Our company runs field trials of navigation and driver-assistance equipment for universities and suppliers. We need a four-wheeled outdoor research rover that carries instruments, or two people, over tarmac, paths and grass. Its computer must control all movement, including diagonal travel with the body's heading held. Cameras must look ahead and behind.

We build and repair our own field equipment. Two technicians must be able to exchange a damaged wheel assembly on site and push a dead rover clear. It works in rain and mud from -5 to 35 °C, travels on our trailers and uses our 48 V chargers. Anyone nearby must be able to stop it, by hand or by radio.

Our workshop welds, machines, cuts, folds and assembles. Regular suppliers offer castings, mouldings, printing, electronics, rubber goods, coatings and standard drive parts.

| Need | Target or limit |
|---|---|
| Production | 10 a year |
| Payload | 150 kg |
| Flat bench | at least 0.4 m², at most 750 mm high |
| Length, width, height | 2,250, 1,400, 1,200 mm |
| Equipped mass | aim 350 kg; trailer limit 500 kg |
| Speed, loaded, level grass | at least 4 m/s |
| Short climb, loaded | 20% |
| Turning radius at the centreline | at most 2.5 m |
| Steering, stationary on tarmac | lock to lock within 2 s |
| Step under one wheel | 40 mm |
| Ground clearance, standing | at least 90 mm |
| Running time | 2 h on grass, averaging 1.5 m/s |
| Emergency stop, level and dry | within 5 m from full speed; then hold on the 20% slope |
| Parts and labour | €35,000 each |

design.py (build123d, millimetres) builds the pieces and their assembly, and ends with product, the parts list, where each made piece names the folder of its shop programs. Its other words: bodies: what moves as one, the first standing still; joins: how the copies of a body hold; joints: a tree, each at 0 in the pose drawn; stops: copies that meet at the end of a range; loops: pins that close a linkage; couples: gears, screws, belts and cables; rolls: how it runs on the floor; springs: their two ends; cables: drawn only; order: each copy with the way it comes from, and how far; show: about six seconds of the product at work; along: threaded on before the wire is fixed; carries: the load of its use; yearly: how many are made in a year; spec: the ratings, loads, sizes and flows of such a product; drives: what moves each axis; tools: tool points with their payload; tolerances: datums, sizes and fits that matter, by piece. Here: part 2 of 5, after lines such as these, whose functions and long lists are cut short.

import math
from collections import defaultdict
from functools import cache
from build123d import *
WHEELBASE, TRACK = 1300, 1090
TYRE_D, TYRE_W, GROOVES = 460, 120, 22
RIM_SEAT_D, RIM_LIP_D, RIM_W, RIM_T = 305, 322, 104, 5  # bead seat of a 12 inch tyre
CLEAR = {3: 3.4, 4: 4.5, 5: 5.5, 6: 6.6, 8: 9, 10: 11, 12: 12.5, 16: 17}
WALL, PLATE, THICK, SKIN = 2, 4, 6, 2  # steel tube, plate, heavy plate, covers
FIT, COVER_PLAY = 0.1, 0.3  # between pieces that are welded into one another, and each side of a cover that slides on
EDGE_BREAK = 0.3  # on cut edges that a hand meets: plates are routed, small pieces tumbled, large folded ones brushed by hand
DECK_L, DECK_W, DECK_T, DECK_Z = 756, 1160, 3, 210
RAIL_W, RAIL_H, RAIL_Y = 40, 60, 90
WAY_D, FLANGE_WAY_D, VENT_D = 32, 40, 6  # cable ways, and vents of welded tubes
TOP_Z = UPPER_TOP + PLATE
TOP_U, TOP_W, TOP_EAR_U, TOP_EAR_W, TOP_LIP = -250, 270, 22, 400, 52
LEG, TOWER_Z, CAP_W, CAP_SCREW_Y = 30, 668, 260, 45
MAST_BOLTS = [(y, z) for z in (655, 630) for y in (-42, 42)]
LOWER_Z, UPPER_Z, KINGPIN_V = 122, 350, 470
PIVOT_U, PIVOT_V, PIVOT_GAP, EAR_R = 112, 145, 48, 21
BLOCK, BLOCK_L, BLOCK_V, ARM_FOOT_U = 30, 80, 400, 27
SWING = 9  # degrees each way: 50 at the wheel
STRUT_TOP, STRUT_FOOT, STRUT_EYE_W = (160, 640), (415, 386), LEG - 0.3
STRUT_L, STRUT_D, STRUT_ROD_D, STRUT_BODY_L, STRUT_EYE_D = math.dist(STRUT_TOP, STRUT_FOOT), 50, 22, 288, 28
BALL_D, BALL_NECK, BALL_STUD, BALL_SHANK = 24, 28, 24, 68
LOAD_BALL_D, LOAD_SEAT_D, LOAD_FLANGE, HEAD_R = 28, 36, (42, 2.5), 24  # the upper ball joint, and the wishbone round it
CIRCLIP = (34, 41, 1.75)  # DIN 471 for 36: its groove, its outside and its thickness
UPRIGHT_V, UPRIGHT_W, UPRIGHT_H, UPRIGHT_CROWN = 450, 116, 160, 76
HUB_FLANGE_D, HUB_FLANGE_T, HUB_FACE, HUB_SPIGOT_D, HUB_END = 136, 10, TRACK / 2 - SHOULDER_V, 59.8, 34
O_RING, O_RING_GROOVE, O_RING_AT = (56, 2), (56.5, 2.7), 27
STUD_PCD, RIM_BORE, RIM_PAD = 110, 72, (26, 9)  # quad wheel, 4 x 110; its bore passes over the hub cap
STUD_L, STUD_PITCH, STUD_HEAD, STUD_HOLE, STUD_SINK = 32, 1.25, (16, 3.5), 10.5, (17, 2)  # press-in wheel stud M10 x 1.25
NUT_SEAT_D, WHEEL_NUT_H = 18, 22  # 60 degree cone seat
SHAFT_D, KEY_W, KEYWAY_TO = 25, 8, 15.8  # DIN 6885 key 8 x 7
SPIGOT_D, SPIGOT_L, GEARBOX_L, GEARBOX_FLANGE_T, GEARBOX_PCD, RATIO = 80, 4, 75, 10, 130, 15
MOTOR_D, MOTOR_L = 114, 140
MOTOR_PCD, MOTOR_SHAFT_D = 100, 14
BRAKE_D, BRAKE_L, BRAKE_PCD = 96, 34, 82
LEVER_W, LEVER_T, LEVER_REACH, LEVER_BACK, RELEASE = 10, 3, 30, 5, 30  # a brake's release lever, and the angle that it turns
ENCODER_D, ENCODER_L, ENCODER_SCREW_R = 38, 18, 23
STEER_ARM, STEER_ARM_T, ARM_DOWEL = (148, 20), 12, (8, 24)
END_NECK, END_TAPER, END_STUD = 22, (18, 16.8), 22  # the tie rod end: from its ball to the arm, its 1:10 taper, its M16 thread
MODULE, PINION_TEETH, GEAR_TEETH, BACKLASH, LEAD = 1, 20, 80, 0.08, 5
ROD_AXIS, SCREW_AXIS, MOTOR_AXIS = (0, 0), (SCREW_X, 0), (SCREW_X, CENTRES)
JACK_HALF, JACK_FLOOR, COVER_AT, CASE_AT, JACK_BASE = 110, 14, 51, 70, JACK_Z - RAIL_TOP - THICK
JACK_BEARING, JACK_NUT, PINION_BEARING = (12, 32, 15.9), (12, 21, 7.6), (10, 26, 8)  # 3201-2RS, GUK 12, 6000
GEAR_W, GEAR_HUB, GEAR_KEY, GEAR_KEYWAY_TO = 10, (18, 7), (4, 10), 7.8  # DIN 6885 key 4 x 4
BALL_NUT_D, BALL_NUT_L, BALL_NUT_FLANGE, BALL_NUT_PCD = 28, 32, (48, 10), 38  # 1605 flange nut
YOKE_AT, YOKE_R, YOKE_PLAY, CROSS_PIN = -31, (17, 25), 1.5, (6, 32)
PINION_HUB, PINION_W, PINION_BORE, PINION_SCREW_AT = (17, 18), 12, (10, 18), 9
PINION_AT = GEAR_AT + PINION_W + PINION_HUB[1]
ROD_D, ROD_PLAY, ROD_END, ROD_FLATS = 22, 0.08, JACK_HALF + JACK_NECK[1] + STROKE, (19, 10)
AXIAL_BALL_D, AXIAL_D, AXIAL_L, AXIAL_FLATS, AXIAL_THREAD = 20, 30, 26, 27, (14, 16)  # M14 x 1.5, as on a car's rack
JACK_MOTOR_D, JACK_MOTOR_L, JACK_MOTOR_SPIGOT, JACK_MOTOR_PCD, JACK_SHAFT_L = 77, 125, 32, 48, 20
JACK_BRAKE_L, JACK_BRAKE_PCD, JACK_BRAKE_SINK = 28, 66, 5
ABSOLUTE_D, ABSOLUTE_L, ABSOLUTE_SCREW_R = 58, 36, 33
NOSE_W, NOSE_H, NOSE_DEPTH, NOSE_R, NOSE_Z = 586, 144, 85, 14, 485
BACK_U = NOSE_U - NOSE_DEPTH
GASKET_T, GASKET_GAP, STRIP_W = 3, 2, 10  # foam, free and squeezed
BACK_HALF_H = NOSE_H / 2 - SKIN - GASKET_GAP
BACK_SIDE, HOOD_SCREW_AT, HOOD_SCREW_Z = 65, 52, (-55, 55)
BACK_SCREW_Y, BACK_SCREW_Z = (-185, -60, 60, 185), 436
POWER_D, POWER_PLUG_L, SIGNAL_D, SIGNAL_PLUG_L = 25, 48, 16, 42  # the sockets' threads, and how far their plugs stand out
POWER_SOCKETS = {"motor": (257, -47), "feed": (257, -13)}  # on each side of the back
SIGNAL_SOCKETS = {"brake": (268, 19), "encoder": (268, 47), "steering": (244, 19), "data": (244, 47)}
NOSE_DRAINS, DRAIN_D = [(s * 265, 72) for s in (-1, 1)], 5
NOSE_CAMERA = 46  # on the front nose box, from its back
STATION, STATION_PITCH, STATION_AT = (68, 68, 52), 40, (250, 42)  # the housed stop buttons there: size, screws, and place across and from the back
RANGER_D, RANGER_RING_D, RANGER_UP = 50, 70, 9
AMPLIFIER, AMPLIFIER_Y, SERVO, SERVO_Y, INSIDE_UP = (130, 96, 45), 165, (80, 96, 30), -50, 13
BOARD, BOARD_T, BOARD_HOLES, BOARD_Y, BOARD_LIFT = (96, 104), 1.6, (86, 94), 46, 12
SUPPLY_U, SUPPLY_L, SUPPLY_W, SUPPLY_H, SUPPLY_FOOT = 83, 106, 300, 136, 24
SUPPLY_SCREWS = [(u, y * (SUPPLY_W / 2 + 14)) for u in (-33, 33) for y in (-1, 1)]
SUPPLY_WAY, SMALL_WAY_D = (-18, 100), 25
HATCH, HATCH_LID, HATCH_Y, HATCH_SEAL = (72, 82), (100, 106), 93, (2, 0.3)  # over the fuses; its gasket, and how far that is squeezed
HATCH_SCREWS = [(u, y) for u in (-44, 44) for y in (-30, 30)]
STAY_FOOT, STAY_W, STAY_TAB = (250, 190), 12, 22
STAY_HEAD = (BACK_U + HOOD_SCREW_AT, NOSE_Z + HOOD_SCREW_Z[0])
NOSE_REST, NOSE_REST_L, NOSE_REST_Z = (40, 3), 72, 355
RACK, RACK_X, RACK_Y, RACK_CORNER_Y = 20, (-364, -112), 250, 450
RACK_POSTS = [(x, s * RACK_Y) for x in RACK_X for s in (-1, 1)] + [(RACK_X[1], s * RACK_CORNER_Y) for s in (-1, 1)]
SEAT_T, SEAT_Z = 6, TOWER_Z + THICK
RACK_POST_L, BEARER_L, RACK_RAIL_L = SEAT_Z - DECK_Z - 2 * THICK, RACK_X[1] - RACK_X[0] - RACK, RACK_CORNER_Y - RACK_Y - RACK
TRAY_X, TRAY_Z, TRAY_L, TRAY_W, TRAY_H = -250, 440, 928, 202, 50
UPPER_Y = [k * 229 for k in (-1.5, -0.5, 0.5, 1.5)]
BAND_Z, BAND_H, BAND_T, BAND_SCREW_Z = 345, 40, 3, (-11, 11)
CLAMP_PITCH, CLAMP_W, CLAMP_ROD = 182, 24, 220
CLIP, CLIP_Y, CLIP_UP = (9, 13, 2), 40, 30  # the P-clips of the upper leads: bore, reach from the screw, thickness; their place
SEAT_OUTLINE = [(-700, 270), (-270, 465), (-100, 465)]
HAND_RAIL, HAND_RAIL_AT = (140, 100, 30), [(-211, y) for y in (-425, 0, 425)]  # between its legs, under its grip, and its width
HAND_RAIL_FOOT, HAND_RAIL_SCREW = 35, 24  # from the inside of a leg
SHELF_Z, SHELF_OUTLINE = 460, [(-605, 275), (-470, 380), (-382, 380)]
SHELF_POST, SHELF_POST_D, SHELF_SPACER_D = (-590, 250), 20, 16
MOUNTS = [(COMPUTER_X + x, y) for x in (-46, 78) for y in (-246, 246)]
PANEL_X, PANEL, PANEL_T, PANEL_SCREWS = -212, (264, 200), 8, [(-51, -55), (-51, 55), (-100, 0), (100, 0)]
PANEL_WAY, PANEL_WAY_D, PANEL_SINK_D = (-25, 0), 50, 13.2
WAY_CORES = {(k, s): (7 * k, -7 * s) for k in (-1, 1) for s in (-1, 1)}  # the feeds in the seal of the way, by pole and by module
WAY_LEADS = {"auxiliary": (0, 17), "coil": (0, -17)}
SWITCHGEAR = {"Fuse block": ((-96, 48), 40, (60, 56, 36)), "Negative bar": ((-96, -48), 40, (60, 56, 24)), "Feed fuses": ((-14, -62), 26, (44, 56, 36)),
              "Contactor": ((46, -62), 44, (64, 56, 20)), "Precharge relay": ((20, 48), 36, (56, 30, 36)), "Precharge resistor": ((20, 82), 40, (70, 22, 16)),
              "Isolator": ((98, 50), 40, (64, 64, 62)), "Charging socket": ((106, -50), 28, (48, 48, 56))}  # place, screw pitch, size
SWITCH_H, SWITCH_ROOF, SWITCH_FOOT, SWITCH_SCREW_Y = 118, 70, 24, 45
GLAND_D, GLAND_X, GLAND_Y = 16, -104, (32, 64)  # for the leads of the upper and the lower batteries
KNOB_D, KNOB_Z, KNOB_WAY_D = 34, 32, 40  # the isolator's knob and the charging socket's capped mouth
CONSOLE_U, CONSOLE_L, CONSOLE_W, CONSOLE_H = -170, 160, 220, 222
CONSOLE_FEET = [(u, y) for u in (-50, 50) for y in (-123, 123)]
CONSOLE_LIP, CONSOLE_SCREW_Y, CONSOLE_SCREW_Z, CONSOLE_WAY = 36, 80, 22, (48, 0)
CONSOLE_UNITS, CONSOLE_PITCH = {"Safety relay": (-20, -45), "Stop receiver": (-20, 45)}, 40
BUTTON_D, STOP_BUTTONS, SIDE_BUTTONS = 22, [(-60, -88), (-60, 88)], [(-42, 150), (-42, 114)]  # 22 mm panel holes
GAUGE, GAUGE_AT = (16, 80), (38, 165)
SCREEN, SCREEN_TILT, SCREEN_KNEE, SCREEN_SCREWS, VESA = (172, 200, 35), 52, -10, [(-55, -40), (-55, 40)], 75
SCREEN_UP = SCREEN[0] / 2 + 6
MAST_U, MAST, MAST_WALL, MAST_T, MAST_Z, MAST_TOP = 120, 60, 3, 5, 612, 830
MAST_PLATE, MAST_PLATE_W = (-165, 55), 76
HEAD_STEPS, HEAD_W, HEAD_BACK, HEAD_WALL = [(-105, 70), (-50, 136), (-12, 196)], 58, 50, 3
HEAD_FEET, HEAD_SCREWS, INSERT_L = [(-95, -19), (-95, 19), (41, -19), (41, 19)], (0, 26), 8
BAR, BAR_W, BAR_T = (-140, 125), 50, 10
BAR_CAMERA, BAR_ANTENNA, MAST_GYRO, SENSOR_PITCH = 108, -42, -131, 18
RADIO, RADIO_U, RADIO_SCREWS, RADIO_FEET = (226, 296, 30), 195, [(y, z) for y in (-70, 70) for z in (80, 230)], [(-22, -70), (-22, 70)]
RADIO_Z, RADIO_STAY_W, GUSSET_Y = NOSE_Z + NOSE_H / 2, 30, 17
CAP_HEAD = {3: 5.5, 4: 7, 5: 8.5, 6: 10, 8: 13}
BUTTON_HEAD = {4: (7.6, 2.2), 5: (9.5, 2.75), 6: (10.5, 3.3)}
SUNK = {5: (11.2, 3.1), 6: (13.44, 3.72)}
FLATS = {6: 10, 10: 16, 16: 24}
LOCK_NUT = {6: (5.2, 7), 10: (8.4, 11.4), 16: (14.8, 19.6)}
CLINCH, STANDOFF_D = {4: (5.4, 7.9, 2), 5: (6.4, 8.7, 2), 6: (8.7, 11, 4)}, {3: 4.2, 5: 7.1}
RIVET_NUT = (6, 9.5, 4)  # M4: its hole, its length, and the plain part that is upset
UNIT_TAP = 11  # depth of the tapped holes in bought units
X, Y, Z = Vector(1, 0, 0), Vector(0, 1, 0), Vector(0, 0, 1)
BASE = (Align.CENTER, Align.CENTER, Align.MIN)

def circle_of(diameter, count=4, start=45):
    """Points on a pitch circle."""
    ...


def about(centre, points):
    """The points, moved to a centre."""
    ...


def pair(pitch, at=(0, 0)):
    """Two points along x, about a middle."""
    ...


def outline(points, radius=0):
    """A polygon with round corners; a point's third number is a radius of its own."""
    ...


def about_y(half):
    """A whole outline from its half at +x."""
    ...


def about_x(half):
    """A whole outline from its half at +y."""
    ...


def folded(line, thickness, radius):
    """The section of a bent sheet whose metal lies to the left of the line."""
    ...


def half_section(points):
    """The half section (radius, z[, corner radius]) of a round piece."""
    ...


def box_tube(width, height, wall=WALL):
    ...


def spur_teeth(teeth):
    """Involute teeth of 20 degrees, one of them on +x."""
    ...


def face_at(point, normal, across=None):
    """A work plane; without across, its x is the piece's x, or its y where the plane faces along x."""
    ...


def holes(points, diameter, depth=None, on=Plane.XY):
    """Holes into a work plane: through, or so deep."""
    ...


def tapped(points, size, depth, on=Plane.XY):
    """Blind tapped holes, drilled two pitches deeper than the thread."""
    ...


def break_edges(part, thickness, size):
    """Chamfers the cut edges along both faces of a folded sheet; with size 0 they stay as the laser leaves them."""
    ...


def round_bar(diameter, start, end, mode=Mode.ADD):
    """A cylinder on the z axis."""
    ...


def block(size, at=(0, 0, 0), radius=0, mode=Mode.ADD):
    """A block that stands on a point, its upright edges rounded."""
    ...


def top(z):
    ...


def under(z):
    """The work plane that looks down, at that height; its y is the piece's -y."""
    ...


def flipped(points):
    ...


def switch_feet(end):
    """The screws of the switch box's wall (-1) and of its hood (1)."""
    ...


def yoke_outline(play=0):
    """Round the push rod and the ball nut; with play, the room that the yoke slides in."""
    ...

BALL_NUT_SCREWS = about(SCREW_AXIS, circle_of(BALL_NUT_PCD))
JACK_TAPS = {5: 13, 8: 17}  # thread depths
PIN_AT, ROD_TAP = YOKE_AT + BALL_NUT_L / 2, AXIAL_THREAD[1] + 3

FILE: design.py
YOKE_SEAT_D = ROD_D - 0.03


@cache
def make_yoke():
    """Shrunk and pinned on the push rod. It carries the ball nut beside the rod, so that neither can turn."""
    with BuildPart() as part:
        extrude(top(YOKE_AT) * yoke_outline(), BALL_NUT_L, Z)
        holes([ROD_AXIS], YOKE_SEAT_D)
        holes([SCREW_AXIS], BALL_NUT_D)
        tapped(BALL_NUT_SCREWS, 5, JACK_TAPS[5], under(YOKE_AT))
        holes([(0, PIN_AT)], CROSS_PIN[0], on=Plane.XZ)
    return part.part


@cache
def make_jack_gear():
    """Keyed on the ball screw; its hub, below z = 0, clamps the thrust bearing."""
    bore, hub, length = JACK_BEARING[0] / 2, GEAR_HUB[0] / 2, GEAR_HUB[1]
    with BuildPart() as part:
        extrude(spur_teeth(GEAR_TEETH), GEAR_W, Z)
        round_bar(2 * hub, -length, 0)
        revolve(half_section([(0, -length), (bore + 0.5, -length), (bore, 0.5 - length), (bore, GEAR_W), (0, GEAR_W)]), mode=Mode.SUBTRACT)
        block((GEAR_KEYWAY_TO, GEAR_KEY[0], length + GEAR_W), (GEAR_KEYWAY_TO / 2, 0, -length), mode=Mode.SUBTRACT)
    return part.part


@cache
def make_jack_pinion():
    """z runs from the motor to the stub that its bearing steadies."""
    hub, face, stub = PINION_HUB[0] / 2, PINION_AT - CASE_AT, PINION_BEARING[0] / 2
    end = face + PINION_BEARING[2] + 0.5
    with BuildPart() as part:
        revolve(half_section([(0, 0), (hub - 0.5, 0), (hub, 0.5), (hub, PINION_HUB[1] + 1), (stub + 2, PINION_HUB[1] + 1), (stub + 2, face),
                              (stub, face), (stub, end - 0.5), (stub - 0.5, end), (0, end)]))
        extrude(top(PINION_HUB[1]) * spur_teeth(PINION_TEETH), PINION_W, Z)
        holes([(0, 0)], *PINION_BORE, under(0))
        holes([(0, PINION_SCREW_AT)], 4, hub, Plane.YZ.offset(hub))
    return part.part


# ---------------------------------------------------------------- nose and supply boxes

def unit_screws(size, y):
    """Where the two screws of an amplifier pass through the back plate."""
    return pair(size[0] - 30, (y, INSIDE_UP))


def board_holes():
    return [(x * BOARD_HOLES[0] / 2, y * BOARD_HOLES[1] / 2) for x in (-1, 1) for y in (-1, 1)]


def board_posts():
    return [(BOARD_Y + x, INSIDE_UP + y) for x, y in board_holes()]


def hood_screws():
    """In a side of the nose box: height, and distance from the back."""
    return [(z, HOOD_SCREW_AT) for z in HOOD_SCREW_Z]


def sockets(kinds):
    return [(s * y, z) for s in (-1, 1) for y, z in kinds.values()]


BACK_HALF_W = NOSE_W / 2 - SKIN - FIT - GASKET_GAP


def nose_back_section():
    return Plane.XZ * folded([(-BACK_HALF_W, BACK_SIDE), (-BACK_HALF_W, 0), (BACK_HALF_W, 0), (BACK_HALF_W, BACK_SIDE)], PLATE, 5)


@cache
def make_nose_back():
    """The cooling plate of the amplifiers. x across the vehicle, y up, z toward the nose."""
    with BuildPart() as part:
        extrude(nose_back_section(), BACK_HALF_H, both=True)
        holes([(y, BACK_SCREW_Z - NOSE_Z) for y in BACK_SCREW_Y], CLEAR[4])
        holes(unit_screws(AMPLIFIER, -AMPLIFIER_Y) + unit_screws(AMPLIFIER, AMPLIFIER_Y) + unit_screws(SERVO, SERVO_Y), CLEAR[5])
        holes(board_posts(), STANDOFF_D[3])
        holes(sockets(POWER_SOCKETS), POWER_D)
        holes(sockets(SIGNAL_SOCKETS), SIGNAL_D)
        holes(hood_screws(), CLINCH[4][0], on=Plane.YZ)
    return part.part


@cache
def make_nose_wrap(edge=EDGE_BREAK):
    half = NOSE_W / 2
    with BuildPart() as part:
        extrude(Plane.XZ * folded([(half, 0), (half, NOSE_DEPTH), (-half, NOSE_DEPTH), (-half, 0)], SKIN, NOSE_R), NOSE_H / 2, both=True)
        break_edges(part, SKIN, edge)
        holes([(0, RANGER_UP)], RANGER_D + 0.5)
        holes(hood_screws(), CLEAR[4], on=Plane.YZ)
    return part.part


def nose_lid_outline():
    half = NOSE_W / 2 - SKIN - FIT
    return outline(about_y([(half, 0), (half, NOSE_DEPTH - SKIN - FIT, NOSE_R)]))


@cache
def make_nose_lid():
    """The top of the front nose box, which carries the forward camera and two stop buttons."""
    with BuildPart() as part:
        extrude(nose_lid_outline(), SKIN)
        holes(pair(SENSOR_PITCH, (0, NOSE_CAMERA)), CLEAR[4])
        holes([p for s in (-1, 1) for p in pair(STATION_PITCH, (s * STATION_AT[0], STATION_AT[1]))], CLEAR[5])
    return part.part


@cache
def make_nose_floor():
    """Its two holes drain what condenses in the box."""
    with BuildPart() as part:
        extrude(nose_lid_outline(), SKIN)
        holes(NOSE_DRAINS, DRAIN_D)
    return part.part


@cache
def make_radio_lid():
    """The top of the rear nose box, with nuts for the radio's bracket."""
    with BuildPart() as part:
        extrude(nose_lid_outline(), SKIN)
        holes([(y, RADIO_U + u - BACK_U) for u, y in RADIO_FEET], CLINCH[5][0])
    return part.part


@cache
def make_stay(edge=EDGE_BREAK):
    """Its lower hole is the origin; both tabs lie square to z."""
    span, offset = math.dist(STAY_FOOT, STAY_HEAD), NOSE_W / 2 - RAIL_Y - RAIL_W / 2
    with BuildPart() as part:
        extrude(Plane.XZ * folded([(-8, 0), (STAY_TAB, 0), (span - STAY_TAB, offset), (span + 8, offset)], SKIN, SKIN), STAY_W / 2, both=True)
        break_edges(part, SKIN, edge)
        holes([(0, 0), (span, 0)], CLEAR[4])
    return part.part


NOSE_REST_FOOT = NOSE_Z - NOSE_H / 2 - NOSE_REST_L
NOSE_REST_HOLE = (RAIL_W / 2 + NOSE_REST[1], NOSE_REST_Z - NOSE_REST_FOOT)


@cache
def make_nose_rest():
    """An angle round the corner of a nose post; the nose box lies on its top."""
    size, wall = NOSE_REST
    with BuildPart() as part:
        extrude(outline([(0, 0), (size, 0), (size, wall), (wall, wall), (wall, size), (0, size)]), NOSE_REST_L)
        for side in (Plane.XZ, Plane.YZ):
            holes([NOSE_REST_HOLE], CLEAR[4], on=side)
    return part.part


@cache
def make_supply_hood():
    """Sheds rain, and drains under its sides. It stays on: fuses and terminals are reached through its hatch."""
    half, foot = SUPPLY_W / 2 - SKIN, SUPPLY_W / 2 + SUPPLY_FOOT
    with BuildPart() as part:
        extrude(Plane.YZ * folded([(-foot, 0), (-half, 0), (-half, SUPPLY_H - SKIN), (half, SUPPLY_H - SKIN), (half, 0), (foot, 0)], SKIN, SKIN),
                SUPPLY_L / 2, both=True)
        holes(SUPPLY_SCREWS, CLEAR[4])
        holes([SUPPLY_WAY], WAY_D, on=Plane.XZ)
        block((*HATCH, SKIN), (0, HATCH_Y, SUPPLY_H - SKIN), 6, Mode.SUBTRACT)
        holes(about((0, HATCH_Y), HATCH_SCREWS), CLINCH[4][0], SKIN, top(SUPPLY_H))
    return part.part


@cache
def make_supply_side():
    half = SUPPLY_W / 2 - SKIN - FIT
    with BuildPart() as part:
        extrude(outline(about_y([(half, 0.5, 0), (half, SUPPLY_H - SKIN - FIT, SKIN)])), SKIN)
    return part.part


@cache
def make_hatch_lid():
    with BuildPart() as part:
        block((*HATCH_LID, SKIN), radius=6)
        holes(HATCH_SCREWS, CLEAR[4])
    return part.part


@cache
def make_hatch_gasket():
    with BuildPart() as part:
        block((*HATCH_LID, HATCH_SEAL[0]), radius=6)
        block((*HATCH, HATCH_SEAL[0]), radius=6, mode=Mode.SUBTRACT)
        holes(HATCH_SCREWS, CLEAR[4])
    return part.part


@cache
def make_axle_board():
    with BuildPart() as part:
        block((*BOARD, BOARD_T))
        holes(board_holes(), 3.2)
    return part.part


# ---------------------------------------------------------------- battery rack, shelf and red plate

BAND_NUTS = [(0, BAND_Z + z - DECK_Z - THICK) for z in BAND_SCREW_Z]


@cache
def make_rack_post():
    """Its two holes take the band's rivet nuts; in the inner rear posts they are vents."""
    with BuildPart() as part:
        extrude(box_tube(RACK, RACK), RACK_POST_L)
        holes(BAND_NUTS, RIVET_NUT[0], 2 * WALL, Plane.YZ.offset(RACK / 2))
    return part.part


@cache
def make_post_plug():
    with BuildPart() as part:
        block((RACK, RACK, THICK), radius=2 * WALL)
        holes([(0, 0)], 6)
    return part.part


@cache
def make_tray_bearer():
    with BuildPart() as part:
        extrude(box_tube(RACK, RACK), BEARER_L)
        holes([(0, 0)], VENT_D, 2 * WALL, face_at((0, -RACK / 2, 2 * RACK), -Y))
    return part.part


@cache
def make_rack_rail():
    with BuildPart() as part:
        extrude(box_tube(RACK, RACK), RACK_RAIL_L)
        holes([(0, 0)], VENT_D, 2 * WALL, face_at((0, -RACK / 2, 2 * RACK), -Y))
    return part.part


def band_screws():
    """On the band's outside, at the front post and at the corner post."""
    out = RACK / 2 + BAND_T
    return [face_at(at, way) for z in BAND_SCREW_Z for at, way in (((RACK_X[0] - out, RACK_Y, z), -X), ((RACK_X[1], RACK_CORNER_Y + out, z), Y))]


@cache
def make_battery_band():
    """Runs from a front post round the lower batteries to a corner post. With it off, they slide out to the side."""
    front, side = RACK_X[0] - RACK / 2, RACK_CORNER_Y + RACK / 2
    with BuildPart() as part:
        extrude(folded([(front, RACK_Y - RACK / 2), (front, side), (RACK_X[1] + RACK / 2, side)], BAND_T, BAND_T), BAND_H / 2, both=True)
        for screw in band_screws():
            holes([(0, 0)], CLEAR[4], BAND_T, screw)
    return part.part


def clamp_screws():
    return [p for y in UPPER_Y for p in pair(CLAMP_PITCH, (0, y))]


def clip_screws():
    """On the tray's rear lip; x points to the lead that the clip holds."""
    return [face_at((TRAY_W / 2, s * (CLIP_Y - CLIP[1]), CLIP_UP), X, Y * s) for s in (-1, 1)]


@cache
def make_battery_tray(edge=EDGE_BREAK):
    """Four lips, with open corners that drain it."""
    x, y, gap = TRAY_W / 2, TRAY_L / 2, 3 * SKIN
    with BuildPart() as part:
        extrude(Plane.XZ * folded([(-x, TRAY_H), (-x, 0), (x, 0), (x, TRAY_H)], SKIN, SKIN), y - gap, both=True)
        extrude(Plane.YZ * folded([(-y, TRAY_H), (-y, 0), (y, 0), (y, TRAY_H)], SKIN, SKIN), x - gap, both=True)
        break_edges(part, SKIN, edge)
        holes(clamp_screws(), CLINCH[6][0])
        for screw in clip_screws():
            holes([(0, 0)], RIVET_NUT[0], SKIN, screw)
        for at in UPPER_Y:
            block((126, 170, SKIN), (0, at, 0), 20, Mode.SUBTRACT)
    return part.part


@cache
def make_battery_clamp():
    with BuildPart() as part:
        block((CLAMP_PITCH + 20, CLAMP_W, PLATE), radius=5)
        holes(pair(CLAMP_PITCH) + [(0, 0)], CLEAR[6])
    return part.part


def hand_rail_screws():
    return [p for at in HAND_RAIL_AT for p in pair(HAND_RAIL[0] + 2 * HAND_RAIL_SCREW, at)]


@cache
def make_hand_rail(edge=1):
    """Stands on the bench by its two feet. Its edges are broken wider than others, for the grip."""
    half, high, width = HAND_RAIL[0] / 2, HAND_RAIL[1], HAND_RAIL[2]
    end = half + HAND_RAIL_FOOT
    with BuildPart() as part:
        extrude(Plane.XZ * folded([(-end, 0), (-half, 0), (-half, high), (half, high), (half, 0), (end, 0)], THICK, 8), width / 2, both=True)
        break_edges(part, THICK, edge)
        holes(pair(HAND_RAIL[0] + 2 * HAND_RAIL_SCREW), CLEAR[6])
    return part.part


def seat_screws():
    return RACK_POSTS + [(SHELF_POST[0], s * SHELF_POST[1]) for s in (-1, 1)] + [(-WHEELBASE / 2, s * CAP_SCREW_Y) for s in (-1, 1)]


@cache
def make_red_plate():
    with BuildPart() as part:
        extrude(outline(about_x(SEAT_OUTLINE), 6), SEAT_T)
        holes(hand_rail_screws(), CLINCH[6][0])
        with Locations(top(SEAT_T)), Locations(*seat_screws()):
            CounterSinkHole(CLEAR[6] / 2, SUNK[6][0] / 2, counter_sink_angle=90)
    return part.part


def shelf_feet():
    return [(-WHEELBASE / 2 - CONSOLE_U - u, y) for u, y in CONSOLE_FEET]


@cache
def make_shelf():
    with BuildPart() as part:
        extrude(outline(about_x(SHELF_OUTLINE), 15), PLATE)
        holes(shelf_feet(), CLEAR[4])
        holes(MOUNTS + [(SHELF_POST[0], s * SHELF_POST[1]) for s in (-1, 1)], CLEAR[6])
        block((130, 180, PLATE), (-490, 0, 0), 20, Mode.SUBTRACT)
    return part.part


@cache
def make_shelf_spacer():
    with BuildPart() as part:
        round_bar(SHELF_SPACER_D, 0, SHELF_Z - TOP_Z)
        holes([(0, 0)], CLEAR[4])
    return part.part


SHELF_POST_L, SHELF_POST_TAP = SEAT_Z - SHELF_Z - PLATE, 15


@cache
def make_shelf_post():
    with BuildPart() as part:
        round_bar(SHELF_POST_D, 0, SHELF_POST_L)
        for end in (under(0), top(SHELF_POST_L)):
            tapped([(0, 0)], 6, SHELF_POST_TAP, end)
    return part.part


def switchgear_screws():
    return [p for at, pitch, _ in SWITCHGEAR.values() for p in pair(pitch, at)]


@cache
def make_switch_panel():
    with BuildPart() as part:
        block((*PANEL, PANEL_T), radius=6)
        holes(PANEL_SCREWS, CLEAR[6])
        holes([PANEL_WAY], PANEL_WAY_D)
        with Locations(under(0)), Locations(*flipped(switchgear_screws())):
            CounterSinkHole(CLEAR[5] / 2, PANEL_SINK_D / 2, counter_sink_angle=90)
    return part.part


SWITCH_FRONT, SWITCH_END = -PANEL[0] / 2 - PLATE, PANEL[0] / 2 + 1
HOOD_HALF_W, HOOD_TOP = PANEL[1] / 2 + GASKET_GAP, SWITCH_H + GASKET_GAP
ROOF_END = SWITCH_FRONT + SWITCH_ROOF
GLANDS = [(GLAND_X, s * y) for s in (-1, 1) for y in GLAND_Y]
KNOBS = [(SWITCHGEAR[piece][0][1], PANEL_T + KNOB_Z) for piece in ("Isolator", "Charging socket")]


def switch_wall_section(*foot):
    return Plane.XZ * folded([*foot, (SWITCH_FRONT + PLATE, SWITCH_H - PLATE), (ROOF_END, SWITCH_H - PLATE)], PLATE, 5)


@cache
def make_switch_wall():
    """The fixed end of the switch box. The battery leads come in through its roof, so that the hood comes off with none on it."""
    with BuildPart() as part:
        extrude(switch_wall_section((SWITCH_FRONT - SWITCH_FOOT, 0), (SWITCH_FRONT + PLATE, 0)), PANEL[1] / 2, both=True)
        holes(switch_feet(-1), CLEAR[5])
        holes(GLANDS, GLAND_D)
    return part.part


@cache
def make_switch_hood():
    """Slides off to the rear, over the open deck. Its sides reach down past the panel's edges."""
    y, notch = HOOD_HALF_W, ROOF_END - 2 * STRIP_W - SWITCH_FRONT
    with BuildPart() as part:
        extrude(Plane.YZ.offset(SWITCH_FRONT) * folded([(-y, 1), (-y, HOOD_TOP), (y, HOOD_TOP), (y, 1)], SKIN, SKIN), SWITCH_END + SKIN - SWITCH_FRONT, X)
        block((2 * notch, 2 * y - 16, SKIN), (SWITCH_FRONT, 0, HOOD_TOP), 6, Mode.SUBTRACT)
    return part.part


@cache
def make_switch_end():
    """Welded into the hood; its foot is screwed to the deck."""
    y = HOOD_HALF_W - FIT
    with BuildPart() as part:
        extrude(Plane.XZ * folded([(SWITCH_END, HOOD_TOP - FIT), (SWITCH_END, 0), (SWITCH_END + SWITCH_FOOT + SKIN, 0)], SKIN, SKIN), y, both=True)
        extrude(Plane.YZ.offset(SWITCH_END) * outline(about_y([(y, -1), (y, HOOD_TOP - FIT, SKIN)])), 2 * SWITCH_FOOT, X, mode=Mode.INTERSECT)
        holes(switch_feet(1), CLEAR[5])
        holes(KNOBS, KNOB_WAY_D, on=Plane.YZ)
    return part.part


# ---------------------------------------------------------------- console, mast and radio

def console_screws(base):
    """In the console's end walls, above a piece's base."""
    return [(s * CONSOLE_SCREW_Y, CONSOLE_SCREW_Z + base) for s in (-1, 1)]


@cache
def make_console_base():
    """Its two ledges are screwed to the top plate, and the cover to its two lips."""
    half = CONSOLE_L / 2 - SKIN - COVER_PLAY
    with BuildPart() as part:
        extrude(Plane.XZ * folded([(-half, CONSOLE_LIP), (-half, 0), (half, 0), (half, CONSOLE_LIP)], PLATE, 5), CONSOLE_W / 2 - 12, both=True)
        block((2 * half - 26, TOP_W, PLATE), radius=6)
        holes(CONSOLE_FEET, CLEAR[4])
        holes([CONSOLE_WAY], SMALL_WAY_D)
        holes([p for at in CONSOLE_UNITS.values() for p in pair(CONSOLE_PITCH, at)], CLEAR[5])
        holes(console_screws(PLATE), 4, on=Plane.YZ)
    return part.part


@cache
def make_console_shell():
    x, y = CONSOLE_L / 2, CONSOLE_W / 2
    with BuildPart() as part:
        extrude(folded([(x, y), (-x, y), (-x, -y), (x, -y)], SKIN, 3), CONSOLE_H)
        holes(console_screws(0), CLEAR[4], on=Plane.YZ)
        holes(SIDE_BUTTONS, BUTTON_D + 0.3, SKIN, Plane.XZ.offset(y))
        block((3 * SKIN, *GAUGE), (-x, GAUGE_AT[0], GAUGE_AT[1] - GAUGE[1] / 2), mode=Mode.SUBTRACT)
    return part.part


@cache
def make_console_lid():
    """The console's top and back."""
    x, y = CONSOLE_L / 2, CONSOLE_W / 2 - SKIN - FIT
    with BuildPart() as part:
        extrude(Plane.XZ * folded([(x, 0), (x, CONSOLE_H), (-x, CONSOLE_H)], SKIN, SKIN), y, both=True)
        extrude(outline(about_x([(SKIN + FIT - x, y, 3), (x + 1, y)])), CONSOLE_H + 1, mode=Mode.INTERSECT)
        holes(console_screws(0), CLEAR[4], on=Plane.YZ)
        holes(STOP_BUTTONS, BUTTON_D + 0.3)
        holes(SCREEN_SCREWS, CLINCH[5][0])
        holes([CONSOLE_WAY], SMALL_WAY_D)
    return part.part


BRACKET_T = 3


def screen_back():
    """The face of the bracket that the screen lies on, at the screen's middle; its x runs up the slope."""
    return Plane((SCREEN_KNEE, 0, BRACKET_T)).rotated((0, -SCREEN_TILT, 0)).shift_origin(
        Vector(SCREEN_KNEE, 0, BRACKET_T) + X.rotate(Axis.Y, -SCREEN_TILT) * SCREEN_UP)


@cache
def make_screen_bracket():
    """VESA 75."""
    end = Vector(SCREEN_KNEE, BRACKET_T) + X.rotate(Axis.Z, SCREEN_TILT) * (SCREEN_UP + VESA / 2 + 14)
    with BuildPart() as part:
        extrude(Plane.XZ * folded([end, (SCREEN_KNEE, BRACKET_T), (SCREEN_SCREWS[0][0] - 14, BRACKET_T)], BRACKET_T, 4), 60, both=True)
        holes(SCREEN_SCREWS, CLEAR[5])
        holes(circle_of(VESA * math.sqrt(2)), CLEAR[4], BRACKET_T, screen_back())
    return part.part


MAST_REACH, MAST_FOOT_H = MAST_U - LEG / 2 - PLATE, TOWER_Z + MAST_T - MAST_Z


@cache
def make_mast_foot():
    """The mast stands on the origin; the upright leg is bolted to the tower."""
    with BuildPart() as part:
        extrude(Plane.XZ * folded([(-MAST_REACH, MAST_FOOT_H), (-MAST_REACH, -MAST_T), (MAST / 2 + 10, -MAST_T)], MAST_T, 6.5), 55, both=True)
        holes([(y, z - MAST_Z) for y, z in MAST_BOLTS], CLEAR[6], on=Plane.YZ)
        holes([(0, 0)], WAY_D)
    return part.part


@cache
def make_mast_gusset():
    """Stands between the foot's leg and the mast."""
    leg, mast = MAST_T - MAST_REACH, -MAST / 2
    with BuildPart() as part:
        extrude(outline([(leg + 8, 0), (mast, 0), (mast, MAST_FOOT_H), (leg, MAST_FOOT_H), (leg, 8)]), MAST_T)
    return part.part


@cache
def make_radio_stay():
    """Its crown, x = 0, is welded to the mast; the radio's upper screws pass through its two ears."""
    reach, ear = RADIO_U - BRACKET_T - MAST_U - MAST / 2, RADIO_SCREWS[-1][0]
    line = [(reach, -ear - 14), (reach, -44), (BRACKET_T, -20), (BRACKET_T, 20), (reach, 44), (reach, ear + 14)]
    with BuildPart() as part:
        extrude(folded(line, BRACKET_T, 4), RADIO_STAY_W / 2, both=True)
        holes(pair(2 * ear), CLEAR[5], on=Plane.YZ)
    return part.part


@cache
def make_mast():
    with BuildPart() as part:
        extrude(box_tube(MAST, MAST, MAST_WALL), MAST_TOP - MAST_Z)
    return part.part


def sensor_screws(x):
    return [(x, s * SENSOR_PITCH / 2) for s in (-1, 1)]


@cache
def make_mast_plate():
    with BuildPart() as part:
        block((MAST_PLATE[1] - MAST_PLATE[0], MAST_PLATE_W, MAST_T), (sum(MAST_PLATE) / 2, 0, 0), 8)
        holes(HEAD_FEET + sensor_screws(MAST_GYRO), CLEAR[4])
        holes([(0, 0)], WAY_D)
    return part.part


def head_outline(wall):
    """The stepped side view of the mast head, or of the room in it."""
    points, low = [(HEAD_BACK - wall, -wall)], -wall
    for x, z in HEAD_STEPS:
        points += [(x + wall, low), (x + wall, z - wall, 8 - wall)]
        low = z - wall
    return outline(points + [(HEAD_BACK - 12 - wall, low, 8 - wall), (HEAD_BACK - 12 - wall, HEAD_STEPS[0][1] - wall), (HEAD_BACK - wall, HEAD_STEPS[0][1] - 12 - wall)])


@cache
def make_mast_head():
    """Open below; it carries the sensor bar, and the rear camera's cable runs through it."""
    high = HEAD_STEPS[-1][1]
    with BuildPart() as part:
        extrude(Plane.XZ * head_outline(0), HEAD_W / 2, both=True)
        extrude(Plane.XZ * head_outline(HEAD_WALL), HEAD_W / 2 - HEAD_WALL, both=True, mode=Mode.SUBTRACT)
        for x, y in HEAD_FEET:
            block((16, 16, 14), (x, y, 0), 4)
        for x in HEAD_SCREWS:
            block((20, 14, 13), (x, 0, high - 14), 4)
        holes(flipped(HEAD_FEET), 5, INSERT_L + 2, under(0))
        holes([(x, 0) for x in HEAD_SCREWS], 5, INSERT_L + 2, top(high))
        holes([(0, HEAD_STEPS[0][1] / 2)], 12, on=Plane.YZ)
    return part.part


def bar_screws():
    return [(x, 0) for x in HEAD_SCREWS] + sensor_screws(BAR_CAMERA) + sensor_screws(BAR_ANTENNA)


@cache
def make_sensor_bar():
    with BuildPart() as part:
        block((BAR[1] - BAR[0], BAR_W, BAR_T), (sum(BAR) / 2, 0, 0), 8)
        holes(bar_screws(), CLEAR[4])
    return part.part


@cache
def make_radio_bracket(edge=EDGE_BREAK):
    """The radio panel lies on the face x = 0."""
    with BuildPart() as part:
        extrude(Plane.XZ * folded([(RADIO_FEET[0][0] - 14, 0), (0, 0), (0, RADIO[1] + 8)], BRACKET_T, 4), RADIO[0] / 2, both=True)
        break_edges(part, BRACKET_T, edge)
        holes(RADIO_FEET, CLEAR[5])
        holes(RADIO_SCREWS, CLEAR[5], on=Plane.YZ)
    return part.part


# ---------------------------------------------------------------- standard parts

def hexagon(flats, start, end, mode=Mode.ADD):
    with BuildSketch(top(start), mode=Mode.PRIVATE) as sketch:
        RegularPolygon(flats / 2, 6, major_radius=False)
    extrude(sketch.sketch, end - start, mode=mode)


def shank(size, length):
    tip = min(0.6, 0.12 * size)
    return [(0, -length), (size / 2 - tip, -length), (size / 2, tip - length)]


@cache
def make_cap_screw(size, length):
    r = CAP_HEAD[size] / 2
    with BuildPart() as part:
        revolve(half_section([*shank(size, length), (size / 2, 0), (r, 0), (r, 0.9 * size), (r - 0.1 * size, size), (0, size)]))
        hexagon(0.8 * size, 0.45 * size, size, Mode.SUBTRACT)
    return part.part


@cache
def make_button_screw(size, length):
    r, high = BUTTON_HEAD[size][0] / 2, BUTTON_HEAD[size][1]
    with BuildPart() as part:
        revolve(half_section([*shank(size, length), (size / 2, 0), (r, 0), (r, 0.15 * high), (0.85 * r, 0.55 * high), (0.45 * r, high), (0, high)]))
        hexagon(0.6 * size, 0.4 * high, high, Mode.SUBTRACT)
    return part.part


@cache
def make_sunk_screw(size, length):
    with BuildPart() as part:
        revolve(half_section([*shank(size, length), (size / 2, -SUNK[size][1]), (SUNK[size][0] / 2, 0), (0, 0)]))
        hexagon(0.6 * size, -0.4 * size, 0, Mode.SUBTRACT)
    return part.part


@cache
def make_bolt(size, length):
    with BuildPart() as part:
        revolve(half_section([*shank(size, length), (size / 2, 0), (0, 0)]))
        hexagon(FLATS[size], 0, 0.64 * size)
    return part.part


@cache
def make_set_screw(size, length):
    with BuildPart() as part:
        revolve(half_section([*shank(size, length), (size / 2, 0), (0, 0)]))
        hexagon(size / 2, -size / 2, 0, Mode.SUBTRACT)
    return part.part


@cache
def make_stud(size, length):
    with BuildPart() as part:
        revolve(half_section([*shank(size, length), (size / 2, 0), (0, 0)]))
    return part.part


@cache
def make_lock_nut(size):
    with BuildPart() as part:
        hexagon(FLATS[size], 0, LOCK_NUT[size][0])
        round_bar(0.94 * FLATS[size], *LOCK_NUT[size])
        holes([(0, 0)], size)
    return part.part


@cache
def make_thin_nut(size):
    with BuildPart() as part:
        hexagon(FLATS[size], 0, size / 2)
        holes([(0, 0)], size)
    return part.part


@cache
def make_wheel_stud():
    """Its head seats at z = 0, and its knurl bites the hub's flange."""
    grip = HUB_FLANGE_T - STUD_SINK[1]
    with BuildPart() as part:
        revolve(half_section([*shank(10, STUD_L), (5, -grip), (STUD_HOLE / 2 + 0.025, 1 - grip), (STUD_HOLE / 2 + 0.025, 0), (STUD_HEAD[0] / 2, 0),
                              (STUD_HEAD[0] / 2, STUD_HEAD[1], 1), (0, STUD_HEAD[1])]))
    return part.part


def nut_cone(depth):
    """The half section of a wheel nut's seat, down from z = 0."""
    return [(0, -depth), (NUT_SEAT_D / 2 - depth * math.tan(math.radians(30)), -depth), (NUT_SEAT_D / 2, 0)]


@cache
def make_wheel_nut():
    with BuildPart() as part:
        revolve(half_section([*nut_cone(5), (NUT_SEAT_D / 2, 2), (8, 2), (8, WHEEL_NUT_H, 6), (0, WHEEL_NUT_H)]))
        hexagon(17, 2, 14)
        holes([(0, 0)], 10, WHEEL_NUT_H + 1, under(-5))
    return part.part

@cache
def make_circlip():
    groove, outside, thickness = CIRCLIP
    with BuildPart() as part:
        round_bar(outside, 0, thickness)
        holes([(0, 0)], groove)
        block((outside, 5, thickness), (outside / 2, 0, 0), mode=Mode.SUBTRACT)
    return part.part


def gear_key():
    """The key's outline on the floor of its seat in the ball screw, with z = 0 at the gear's teeth."""
    with BuildSketch(face_at((JACK_BEARING[0] / 2 - 2.5, 0, GEAR_W / 4), X, Z), mode=Mode.PRIVATE) as sketch:
        SlotOverall(GEAR_KEY[1], GEAR_KEY[0])
    return sketch.sketch


@cache
def make_gear_key():
    with BuildPart() as part:
        extrude(gear_key(), GEAR_KEY[0])
    return part.part


@cache
def make_grease_nipple():
    with BuildPart() as part:
        revolve(half_section([*shank(6, 5.5), (3, 0), (2.2, 3), (2.2, 6), (3.25, 7.5), (2, 10), (0, 10)]))
        hexagon(7, 0, 3)
    return part.part


@cache
def make_clinch_nut(size):
    with BuildPart() as part:
        round_bar(CLINCH[size][0], -0.9, 0)
        round_bar(CLINCH[size][1], 0, CLINCH[size][2])
        holes([(0, 0)], size)
    return part.part


@cache
def make_rivet_nut():
    """Small-headed, and set flush; the bulge behind the wall is left out"""
    with BuildPart() as part:
        round_bar(RIVET_NUT[0], -RIVET_NUT[1], 0)
        holes([(0, 0)], 4)
        holes([(0, 0)], RIVET_NUT[0] - 1.2, RIVET_NUT[2])
    return part.part


@cache
def make_o_ring():
    """The hub cap squeezes it by an eighth."""
    with BuildPart() as part:
        Torus(sum(O_RING) / 2, O_RING[1] / 2)
    return part.part


@cache
def make_ring(bore, outside, start, end):
    """Standoffs, inserts and the inner rings of bearings."""
    with BuildPart() as part:
        round_bar(outside, start, end)
        holes([(0, 0)], bore)
    return part.part


def land(bearing):
    """The outside of a bearing's inner ring."""
    return bearing[0] + 0.32 * (bearing[1] - bearing[0])


def make_inner_ring(bearing):
    return make_ring(bearing[0], land(bearing), 0, bearing[2])


@cache
def make_outer_ring(bearing):
    """With its balls and seals."""
    bore, r, width = land(bearing) / 2 + 0.1, bearing[1] / 2, bearing[2]
    lip = r - 0.16 * (bearing[1] - bearing[0])
    with BuildPart() as part:
        revolve(half_section([(bore, 0.3), (lip, 0.3), (lip, 0), (r, 0), (r, width), (lip, width), (lip, width - 0.3), (bore, width - 0.3)]))
    return part.part


@cache
def make_slotted_nut(nut):
    thread, r, width = nut[0], nut[1] / 2, nut[2]
    with BuildPart() as part:
        revolve(half_section([(thread / 2, 0), (0.86 * r, 0), (r, 2.5), (r, width), (thread / 2, width)]))
        with PolarLocations(r, 4):
            Box(0.4 * width, width / 2, 2 * width, mode=Mode.SUBTRACT)
    return part.part


@cache
def make_dowel(pin):
    with BuildPart() as part:
        round_bar(pin[0], 0, pin[1])
        chamfer(part.edges().filter_by(GeomType.CIRCLE), pin[0] / 10)
    return part.part


@cache
def make_gland():
    with BuildPart() as part:
        revolve(half_section([(0, -8), (8, -8), (8, 3.5), (7.6, 3.5), (7.6, 5.5), (10.6, 5.5), (10.6, 19), (7.6, 25), (0, 25)]))
        hexagon(19, 0, 3.5)
        holes([(0, 0)], 10)
    return part.part


@cache
def make_socket(thread_d, flats, barrel):
    """A keyed panel socket with its sealing ring; z runs out of the box."""
    with BuildPart() as part:
        round_bar(thread_d, -8, 0)
        hexagon(flats, 0, 4)
        round_bar(barrel, 4, 16)
    return part.part


@cache
def make_plug(barrel, length, cable_d):
    """Moulded on its cable, and screwed on to the socket by its ring."""
    r = barrel / 2 + 2
    with BuildPart() as part:
        revolve(half_section([(barrel / 2, 6), (r, 6), (r, 19), (r - 1, 20), (r - 1, length - 12), (cable_d / 2 + 1.5, length), (0, length), (0, 16), (barrel / 2, 16)]))
    return part.part


@cache
def make_way_seal():
    """A hole to each cable; squeezed into the panel, it closes round them."""
    r = PANEL_WAY_D / 2 + 1
    with BuildPart() as part:
        revolve(half_section([(0, 0), (r - 2, 0), (r, 2), (r, PANEL_T), (r + 1, PANEL_T), (r + 1, PANEL_T + 2), (0, PANEL_T + 2)]))
        holes(WAY_CORES.values(), 9)
        holes(WAY_LEADS.values(), 5)
    return part.part


@cache
def make_grommet(hole, sheet):
    r, wall, bead = hole / 2, min(3, hole / 4), min(1.5, hole / 16)
    with BuildPart() as part:
        revolve(half_section([(r - wall, -sheet - 2), (r + bead, -sheet - 2), (r + bead, -sheet), (r, -sheet), (r, 0), (r + wall, 0),
                              (r + wall, 2, 1), (r - wall, 2)]))
    return part.part


# ---------------------------------------------------------------- bought units: wheel, suspension and drives

@cache
def make_rim():
    seat, lip, half, t, well = RIM_SEAT_D / 2, RIM_LIP_D / 2, RIM_W / 2, RIM_T, RIM_SEAT_D / 2 - 15
    with BuildPart() as part:
        revolve(half_section([
            (lip, half, 2), (lip, half - t), (seat, half - t), (seat, 28), (well, 20), (well, -20), (seat, -28), (seat, t - half), (lip, t - half),
            (lip, -half, 2), (seat - t, -half, 6), (seat - t, -31, 4), (well - t, -23, 4), (well - t, 3), (112, 10, 15), (80, 0, 15),
            (RIM_BORE / 2 + 0.5, 0), (RIM_BORE / 2, 0.5), (RIM_BORE / 2, t), (80, t, 15), (112, 10 + t, 15), (well - t, 4 + t, 4), (well - t, 23, 4),
            (seat - t, 31, 4), (seat - t, half, 6)]))
        with Locations(*circle_of(STUD_PCD)):
            Cylinder(RIM_PAD[0] / 2, RIM_PAD[1], align=BASE)
        with Locations(top(RIM_PAD[1])), Locations(*circle_of(STUD_PCD)):
            CounterSinkHole(CLEAR[10] / 2, NUT_SEAT_D / 2, counter_sink_angle=60)
        with Locations(face_at((well + 2, 0, 24), (-1, 0, 1.4))):
            Cylinder(4, 26, align=BASE)
    return part.part


@cache
def make_tyre():
    r, half, seat, bead = TYRE_D / 2, TYRE_W / 2, RIM_SEAT_D / 2, RIM_W / 2 - RIM_T
    groove = outline([(9, r - 5), (32, r - 7), (54, r - 15), (68, r - 27), (76, r - 38), (90, r - 38), (90, r + 5), (9, r + 5)])
    with BuildPart() as part:
        revolve(half_section(about_x([
            (r - 5, 2.5), (r, 2.5), (r - 1, 22, 70), (r - 14, half - 4, 22), (r - 42, half + 1, 45), (seat + 12, half - 7, 5), (seat + 10, bead), (seat, bead),
            (seat, bead - 11), (seat + 18, bead - 5), (r - 42, half - 10, 20), (r - 22, half - 15, 14), (r - 12, 18, 40)])))
        slots = []
        for side in (-1, 1):
            slot = extrude(Plane((0, 0, 0), (0, 0.7, side), (0, side, -0.7)) * groove, 2.5, both=True, mode=Mode.PRIVATE)
            slots += [slot.rotate(Axis.Z, (k + side / 4) * 360 / GROOVES) for k in range(GROOVES)]
        add(slots, mode=Mode.SUBTRACT)
    return part.part


def strut_length(swing):
    """Between the eyes, with the wishbones raised by that angle."""
    pivot = Vector(PIVOT_V, UPPER_Z)
    return (pivot + (Vector(STRUT_FOOT) - pivot).rotate(Axis.Z, swing) - Vector(STRUT_TOP)).length


BUMP, DROOP, STRUT_GUIDE = STRUT_L - strut_length(SWING), strut_length(-SWING) - STRUT_L, 14


def strut_eye(z):
    with Locations((0, 0, z)):
        Cylinder(STRUT_EYE_D / 2, STRUT_EYE_W, rotation=(0, 90, 0))
    holes([(0, z)], 10.1, on=Plane.YZ)


@cache
def make_strut_body():
    r, end, rod = STRUT_D / 2, STRUT_BODY_L, STRUT_ROD_D / 2 + 0.05
    with BuildPart() as part:
        revolve(half_section([(0, 8), (10, 8), (10, 33), (r, 44, 5), (r, end - 18), (r + 3, end - 18), (r + 3, end - 3), (r, end), (rod, end),
                              (rod, end - STRUT_GUIDE), (r - 3, end - STRUT_GUIDE), (r - 3, 56), (0, 56)]))
        strut_eye(0)
    return part.part


@cache
def make_strut_rod():
    """The piston ends the droop, and the collar the bump, behind a rubber buffer inside that is left out"""
    r, rod, piston, collar = STRUT_D / 2 - 3.05, STRUT_ROD_D / 2, STRUT_BODY_L - STRUT_GUIDE - DROOP, STRUT_BODY_L + BUMP
    with BuildPart() as part:
        revolve(half_section([(0, piston - 70), (r, piston - 70), (r, piston), (rod, piston), (rod, collar), (rod + 4, collar), (rod + 4, collar + 8),
                              (rod, collar + 10), (rod, STRUT_L - 8), (0, STRUT_L - 8)]))
        strut_eye(STRUT_L)
    return part.part


@cache
def make_ball_housing():
    """The ball is the origin; the shank points along x, and the stud along -z."""
    with BuildPart() as part:
        revolve(half_section([(0, 16), (18, 16, 6), (18, -10, 2), (12.5, -10), (9.8, -6), (0, -6)]))
        with Locations(Plane.YZ):
            with Locations((0, 0, 13)):
                Cylinder(9.5, 12, align=BASE)
                Cylinder(8, BALL_SHANK - 13, align=BASE)
        Sphere(BALL_D / 2 + 0.04, mode=Mode.SUBTRACT)
    return part.part


BOOTED_NECK = [(0, 0), (7, 0), (7, -13.5), (13, -14.5, 2), (13, -20, 2), (9, -21)]


@cache
def make_ball_stud():
    with BuildPart() as part:
        Sphere(BALL_D / 2)
        revolve(half_section([*BOOTED_NECK, (8, -BALL_NECK), (8, -BALL_NECK - BALL_STUD), (0, -BALL_NECK - BALL_STUD)]))
        hexagon(22, -BALL_NECK, 7 - BALL_NECK)
    return part.part


@cache
def make_rod_end_stud():
    """Its nut draws the taper into the steering arm."""
    small, tip = -END_NECK - STEER_ARM_T, -END_NECK - STEER_ARM_T - END_STUD
    short = (END_TAPER[0] - END_TAPER[1]) / 2 / STEER_ARM_T
    with BuildPart() as part:
        Sphere(BALL_D / 2)
        revolve(half_section([*BOOTED_NECK, (END_TAPER[0] / 2, -END_NECK), (END_TAPER[1] / 2 + short, small + 1), (8, small + 1), (8, tip), (0, tip)]))
    return part.part


@cache
def make_load_joint_housing():
    """The ball is the origin, and the stud points along -z. The corner's weight presses the flange against the wishbone."""
    r, half, groove, low = LOAD_SEAT_D / 2 + 0.02, BLOCK / 2, CIRCLIP[0] / 2, -BLOCK / 2 - LOAD_FLANGE[1]
    with BuildPart() as part:
        revolve(half_section([(0, half + 5), (r - 2, half + 5), (r - 0.1, half + 3.5), (r - 0.1, half + CIRCLIP[2] + 0.1), (groove, half + CIRCLIP[2] + 0.1),
                              (groove, half), (r - 0.1, half), (r, half - 2), (r, -half), (LOAD_FLANGE[0] / 2, -half), (LOAD_FLANGE[0] / 2, low), (15.5, low),
                              (11.5, -7), (0, -7)]))
        Sphere(LOAD_BALL_D / 2 + 0.04, mode=Mode.SUBTRACT)
    return part.part


@cache
def make_load_joint_stud():
    """With its boot; it passes through the steering arm into the upright."""
    tip = -BALL_NECK - STEER_ARM_T - BALL_STUD
    with BuildPart() as part:
        Sphere(LOAD_BALL_D / 2)
        revolve(half_section([(0, 0), (8, 0), (8, -13), (10.5, -14, 1), (10.5, 7 - BALL_NECK), (8, -BALL_NECK), (8, tip), (0, tip)]))
        hexagon(22, -BALL_NECK, 7 - BALL_NECK)
    return part.part


@cache
def make_axial_socket():
    """The ball is the origin; it screws into the push rod from +z, by its two flats."""
    r, (size, length) = AXIAL_D / 2, AXIAL_THREAD
    with BuildPart() as part:
        revolve(half_section([*shank(size, AXIAL_L + length), (size / 2, -AXIAL_L), (r, -AXIAL_L), (r, 5, 2), (10, 5), (7, 2), (0, 2)]))
        Sphere(AXIAL_BALL_D / 2 + 0.04, mode=Mode.SUBTRACT)
        with Locations(top(-AXIAL_L)), Locations(*pair(AXIAL_FLATS + AXIAL_D)):
            Box(AXIAL_D, AXIAL_D, AXIAL_L, mode=Mode.SUBTRACT)
    return part.part


@cache
def make_axial_stud():
    with BuildPart() as part:
        Sphere(AXIAL_BALL_D / 2)
        round_bar(10, 0, 20)
        hexagon(17, 20, 28)
        round_bar(16, 28, BALL_SHANK)
    return part.part


def key(shaft, width, start, end, play=0, mode=Mode.ADD):
    """A parallel key on +x, or its keyway."""
    reach = shaft / 2 + 0.38 * width + 3 * play
    block((reach, width + play, end - start), (reach / 2, 0, start), mode=mode)


@cache
def make_gearbox_case():
    """z runs inboard from the upright."""
    with BuildPart() as part:
        block((UPRIGHT_W - 2, UPRIGHT_W - 2, GEARBOX_FLANGE_T), radius=10)
        round_bar(SPIGOT_D - 0.03, -SPIGOT_L, 0)
        round_bar(MOTOR_D - 6, 0, GEARBOX_L)
        round_bar(MOTOR_D, GEARBOX_L - 22, GEARBOX_L)
        round_bar(84, 8, GEARBOX_L - 9, Mode.SUBTRACT)
        holes([(0, 0)], 35.1)
        holes([(0, 0)], SPIGOT_D, 3.3, top(GEARBOX_L))
        holes(circle_of(GEARBOX_PCD), CLEAR[8])
        holes(circle_of(MOTOR_PCD), 6, 20, top(GEARBOX_L))
    return part.part


@cache
def make_gearbox_output():
    with BuildPart() as part:
        round_bar(SHAFT_D - 0.02, -60, 0)
        key(SHAFT_D, KEY_W - 0.02, -57, -19)
        round_bar(35, -5, 9)
        round_bar(83, 8.1, 38)
        holes([(0, 0)], 14.1, 12, top(38))
    return part.part


@cache
def make_gearbox_input():
    with BuildPart() as part:
        round_bar(14, 26.1, 39)
        round_bar(35, 38.1, GEARBOX_L - 4)
        holes([(0, 0)], MOTOR_SHAFT_D, 28, top(GEARBOX_L - 4))
        key(MOTOR_SHAFT_D, 5, GEARBOX_L - 32, GEARBOX_L, 0.04, Mode.SUBTRACT)
    return part.part


MOTOR_LEAD = (MOTOR_D / 2 + 14, MOTOR_L - 22)


@cache
def make_motor_stator():
    r = MOTOR_D / 2
    with BuildPart() as part:
        revolve(half_section([(7.05, -3), (SPIGOT_D / 2 - 0.02, -3), (SPIGOT_D / 2 - 0.02, 0), (r, 0), (r, 14), (r - 1.5, 14), (r - 1.5, MOTOR_L - 38), (r, MOTOR_L - 38),
                              (r, MOTOR_L), (7.05, MOTOR_L), (7.05, MOTOR_L - 14), (37, MOTOR_L - 14), (37, 14), (7.05, 14)]))
        with Locations(Plane.YZ.offset(r - 4)), Locations((0, MOTOR_LEAD[1])):
            Cylinder(10, MOTOR_LEAD[0] - r + 4, align=BASE)
        with Locations(top(MOTOR_L)), Locations(*circle_of(MOTOR_PCD)):
            CounterBoreHole(CLEAR[6] / 2, 5.5, 7)
        holes(circle_of(BRAKE_PCD, 3, 180), 5, UNIT_TAP, top(MOTOR_L))
    return part.part


@cache
def make_motor_rotor():
    with BuildPart() as part:
        round_bar(MOTOR_SHAFT_D, -30, MOTOR_L)
        key(MOTOR_SHAFT_D, 5, -28, -6)
        round_bar(72, 20, MOTOR_L - 42)
        round_bar(40, 14.1, MOTOR_L - 14.1)
        round_bar(12, MOTOR_L, MOTOR_L + 19)
        key(12, 4, MOTOR_L + 2, MOTOR_L + 17)
        round_bar(10, MOTOR_L, MOTOR_L + BRAKE_L + ENCODER_L - 2)
    return part.part


def lever_outline(diameter, play=0):
    """A release lever's ring, and its arm on +x; with play, the room that it turns in."""
    ring, half, tip = 3 * diameter / 8 + play, LEVER_W / 2, diameter / 2 + LEVER_REACH
    ends = [Vector(x, s * half).rotate(Axis.Z, s * RELEASE / 2 * bool(play)) for x, s in ((0, -1), (tip, -1), (tip, 1), (0, 1))]
    with BuildSketch(mode=Mode.PRIVATE) as sketch:
        Circle(ring)
        Polygon(*ends, align=None)
        Circle(ring - 6 - 2 * play, mode=Mode.SUBTRACT)
    return sketch.sketch


def lever_room(diameter, length):
    extrude(top(length - LEVER_BACK - 0.05) * lever_outline(diameter, 0.05), LEVER_T + 0.1, mode=Mode.SUBTRACT)


@cache
def make_brake_lever(diameter):
    """Turned to its far stop, it lifts the armature and latches there; its ball ramps and its switch lie inside the brake."""
    with BuildPart() as part:
        extrude(lever_outline(diameter), LEVER_T)
        with Locations((diameter / 2 + LEVER_REACH, 0, LEVER_T / 2)):
            Cylinder(8, 4 * LEVER_T)
    return part.part


@cache
def make_brake_magnet():
    """Friction plate, dust ring and magnet body, with the springs in it."""
    r = BRAKE_D / 2
    with BuildPart() as part:
        revolve(half_section([(17, 0), (r, 0), (r, BRAKE_L, 1.5), (6, BRAKE_L), (6, 21), (14, 21), (14, 16.3), (26, 16.3), (26, 27), (35, 27), (35, 16.3),
                              (36, 16.3), (36, 4), (17, 4)]))
        lever_room(BRAKE_D, BRAKE_L)
        holes(circle_of(BRAKE_PCD, 3, 180), CLEAR[5])
        holes(pair(2 * ENCODER_SCREW_R), 3, 7, top(BRAKE_L))
    return part.part


JACK_BRAKE_SCREWS, ABSOLUTE_SCREWS = circle_of(JACK_BRAKE_PCD, 3, 180), circle_of(2 * ABSOLUTE_SCREW_R, 2, 90)


@cache
def make_jack_brake():
    with BuildPart() as part:
        round_bar(JACK_MOTOR_D, 0, JACK_BRAKE_L)
        round_bar(56, 4, 10, Mode.SUBTRACT)
        holes([(0, 0)], 20.2, 16, under(0))
        holes([(0, 0)], 11)
        lever_room(JACK_MOTOR_D, JACK_BRAKE_L)
        with Locations(top(JACK_BRAKE_L)), Locations(*JACK_BRAKE_SCREWS):
            CounterBoreHole(CLEAR[4] / 2, 3.75, JACK_BRAKE_SINK)
        holes(ABSOLUTE_SCREWS, 3, 7, top(JACK_BRAKE_L))
    return part.part


@cache
def make_jack_brake_disc():
    with BuildPart() as part:
        round_bar(20, 1, 15)
        round_bar(54, 4.1, 9.9)
        holes([(0, 0)], PINION_BORE[0])
        key(PINION_BORE[0], 3, 0, 16, 0.04, Mode.SUBTRACT)
    return part.part


def make_brake_armature():
    return make_ring(28, 71.9, 11, 16)


def make_brake_coil():
    return make_ring(52, 70, 17, 27)


@cache
def make_brake_disc():
    with BuildPart() as part:
        round_bar(25, 1, 19)
        round_bar(70, 4.1, 10.9)
        holes([(0, 0)], 12)
        key(12, 4, 0, 20, 0.04, Mode.SUBTRACT)
    return part.part


@cache
def make_encoder_body(diameter, length, screws):
    with BuildPart() as part:
        round_bar(2 * screws + 8, 0, 2)
        round_bar(diameter, 0, length)
        holes([(0, 0)], 16.1, length - 1.5, under(0))
        round_bar(diameter - 6, 6, 9, Mode.SUBTRACT)
        holes(pair(2 * screws), CLEAR[3])
    return part.part


@cache
def make_encoder_disc(diameter):
    with BuildPart() as part:
        round_bar(16, 1, 15)
        round_bar(diameter - 8, 7, 8)
        holes([(0, 0)], 10)
    return part.part
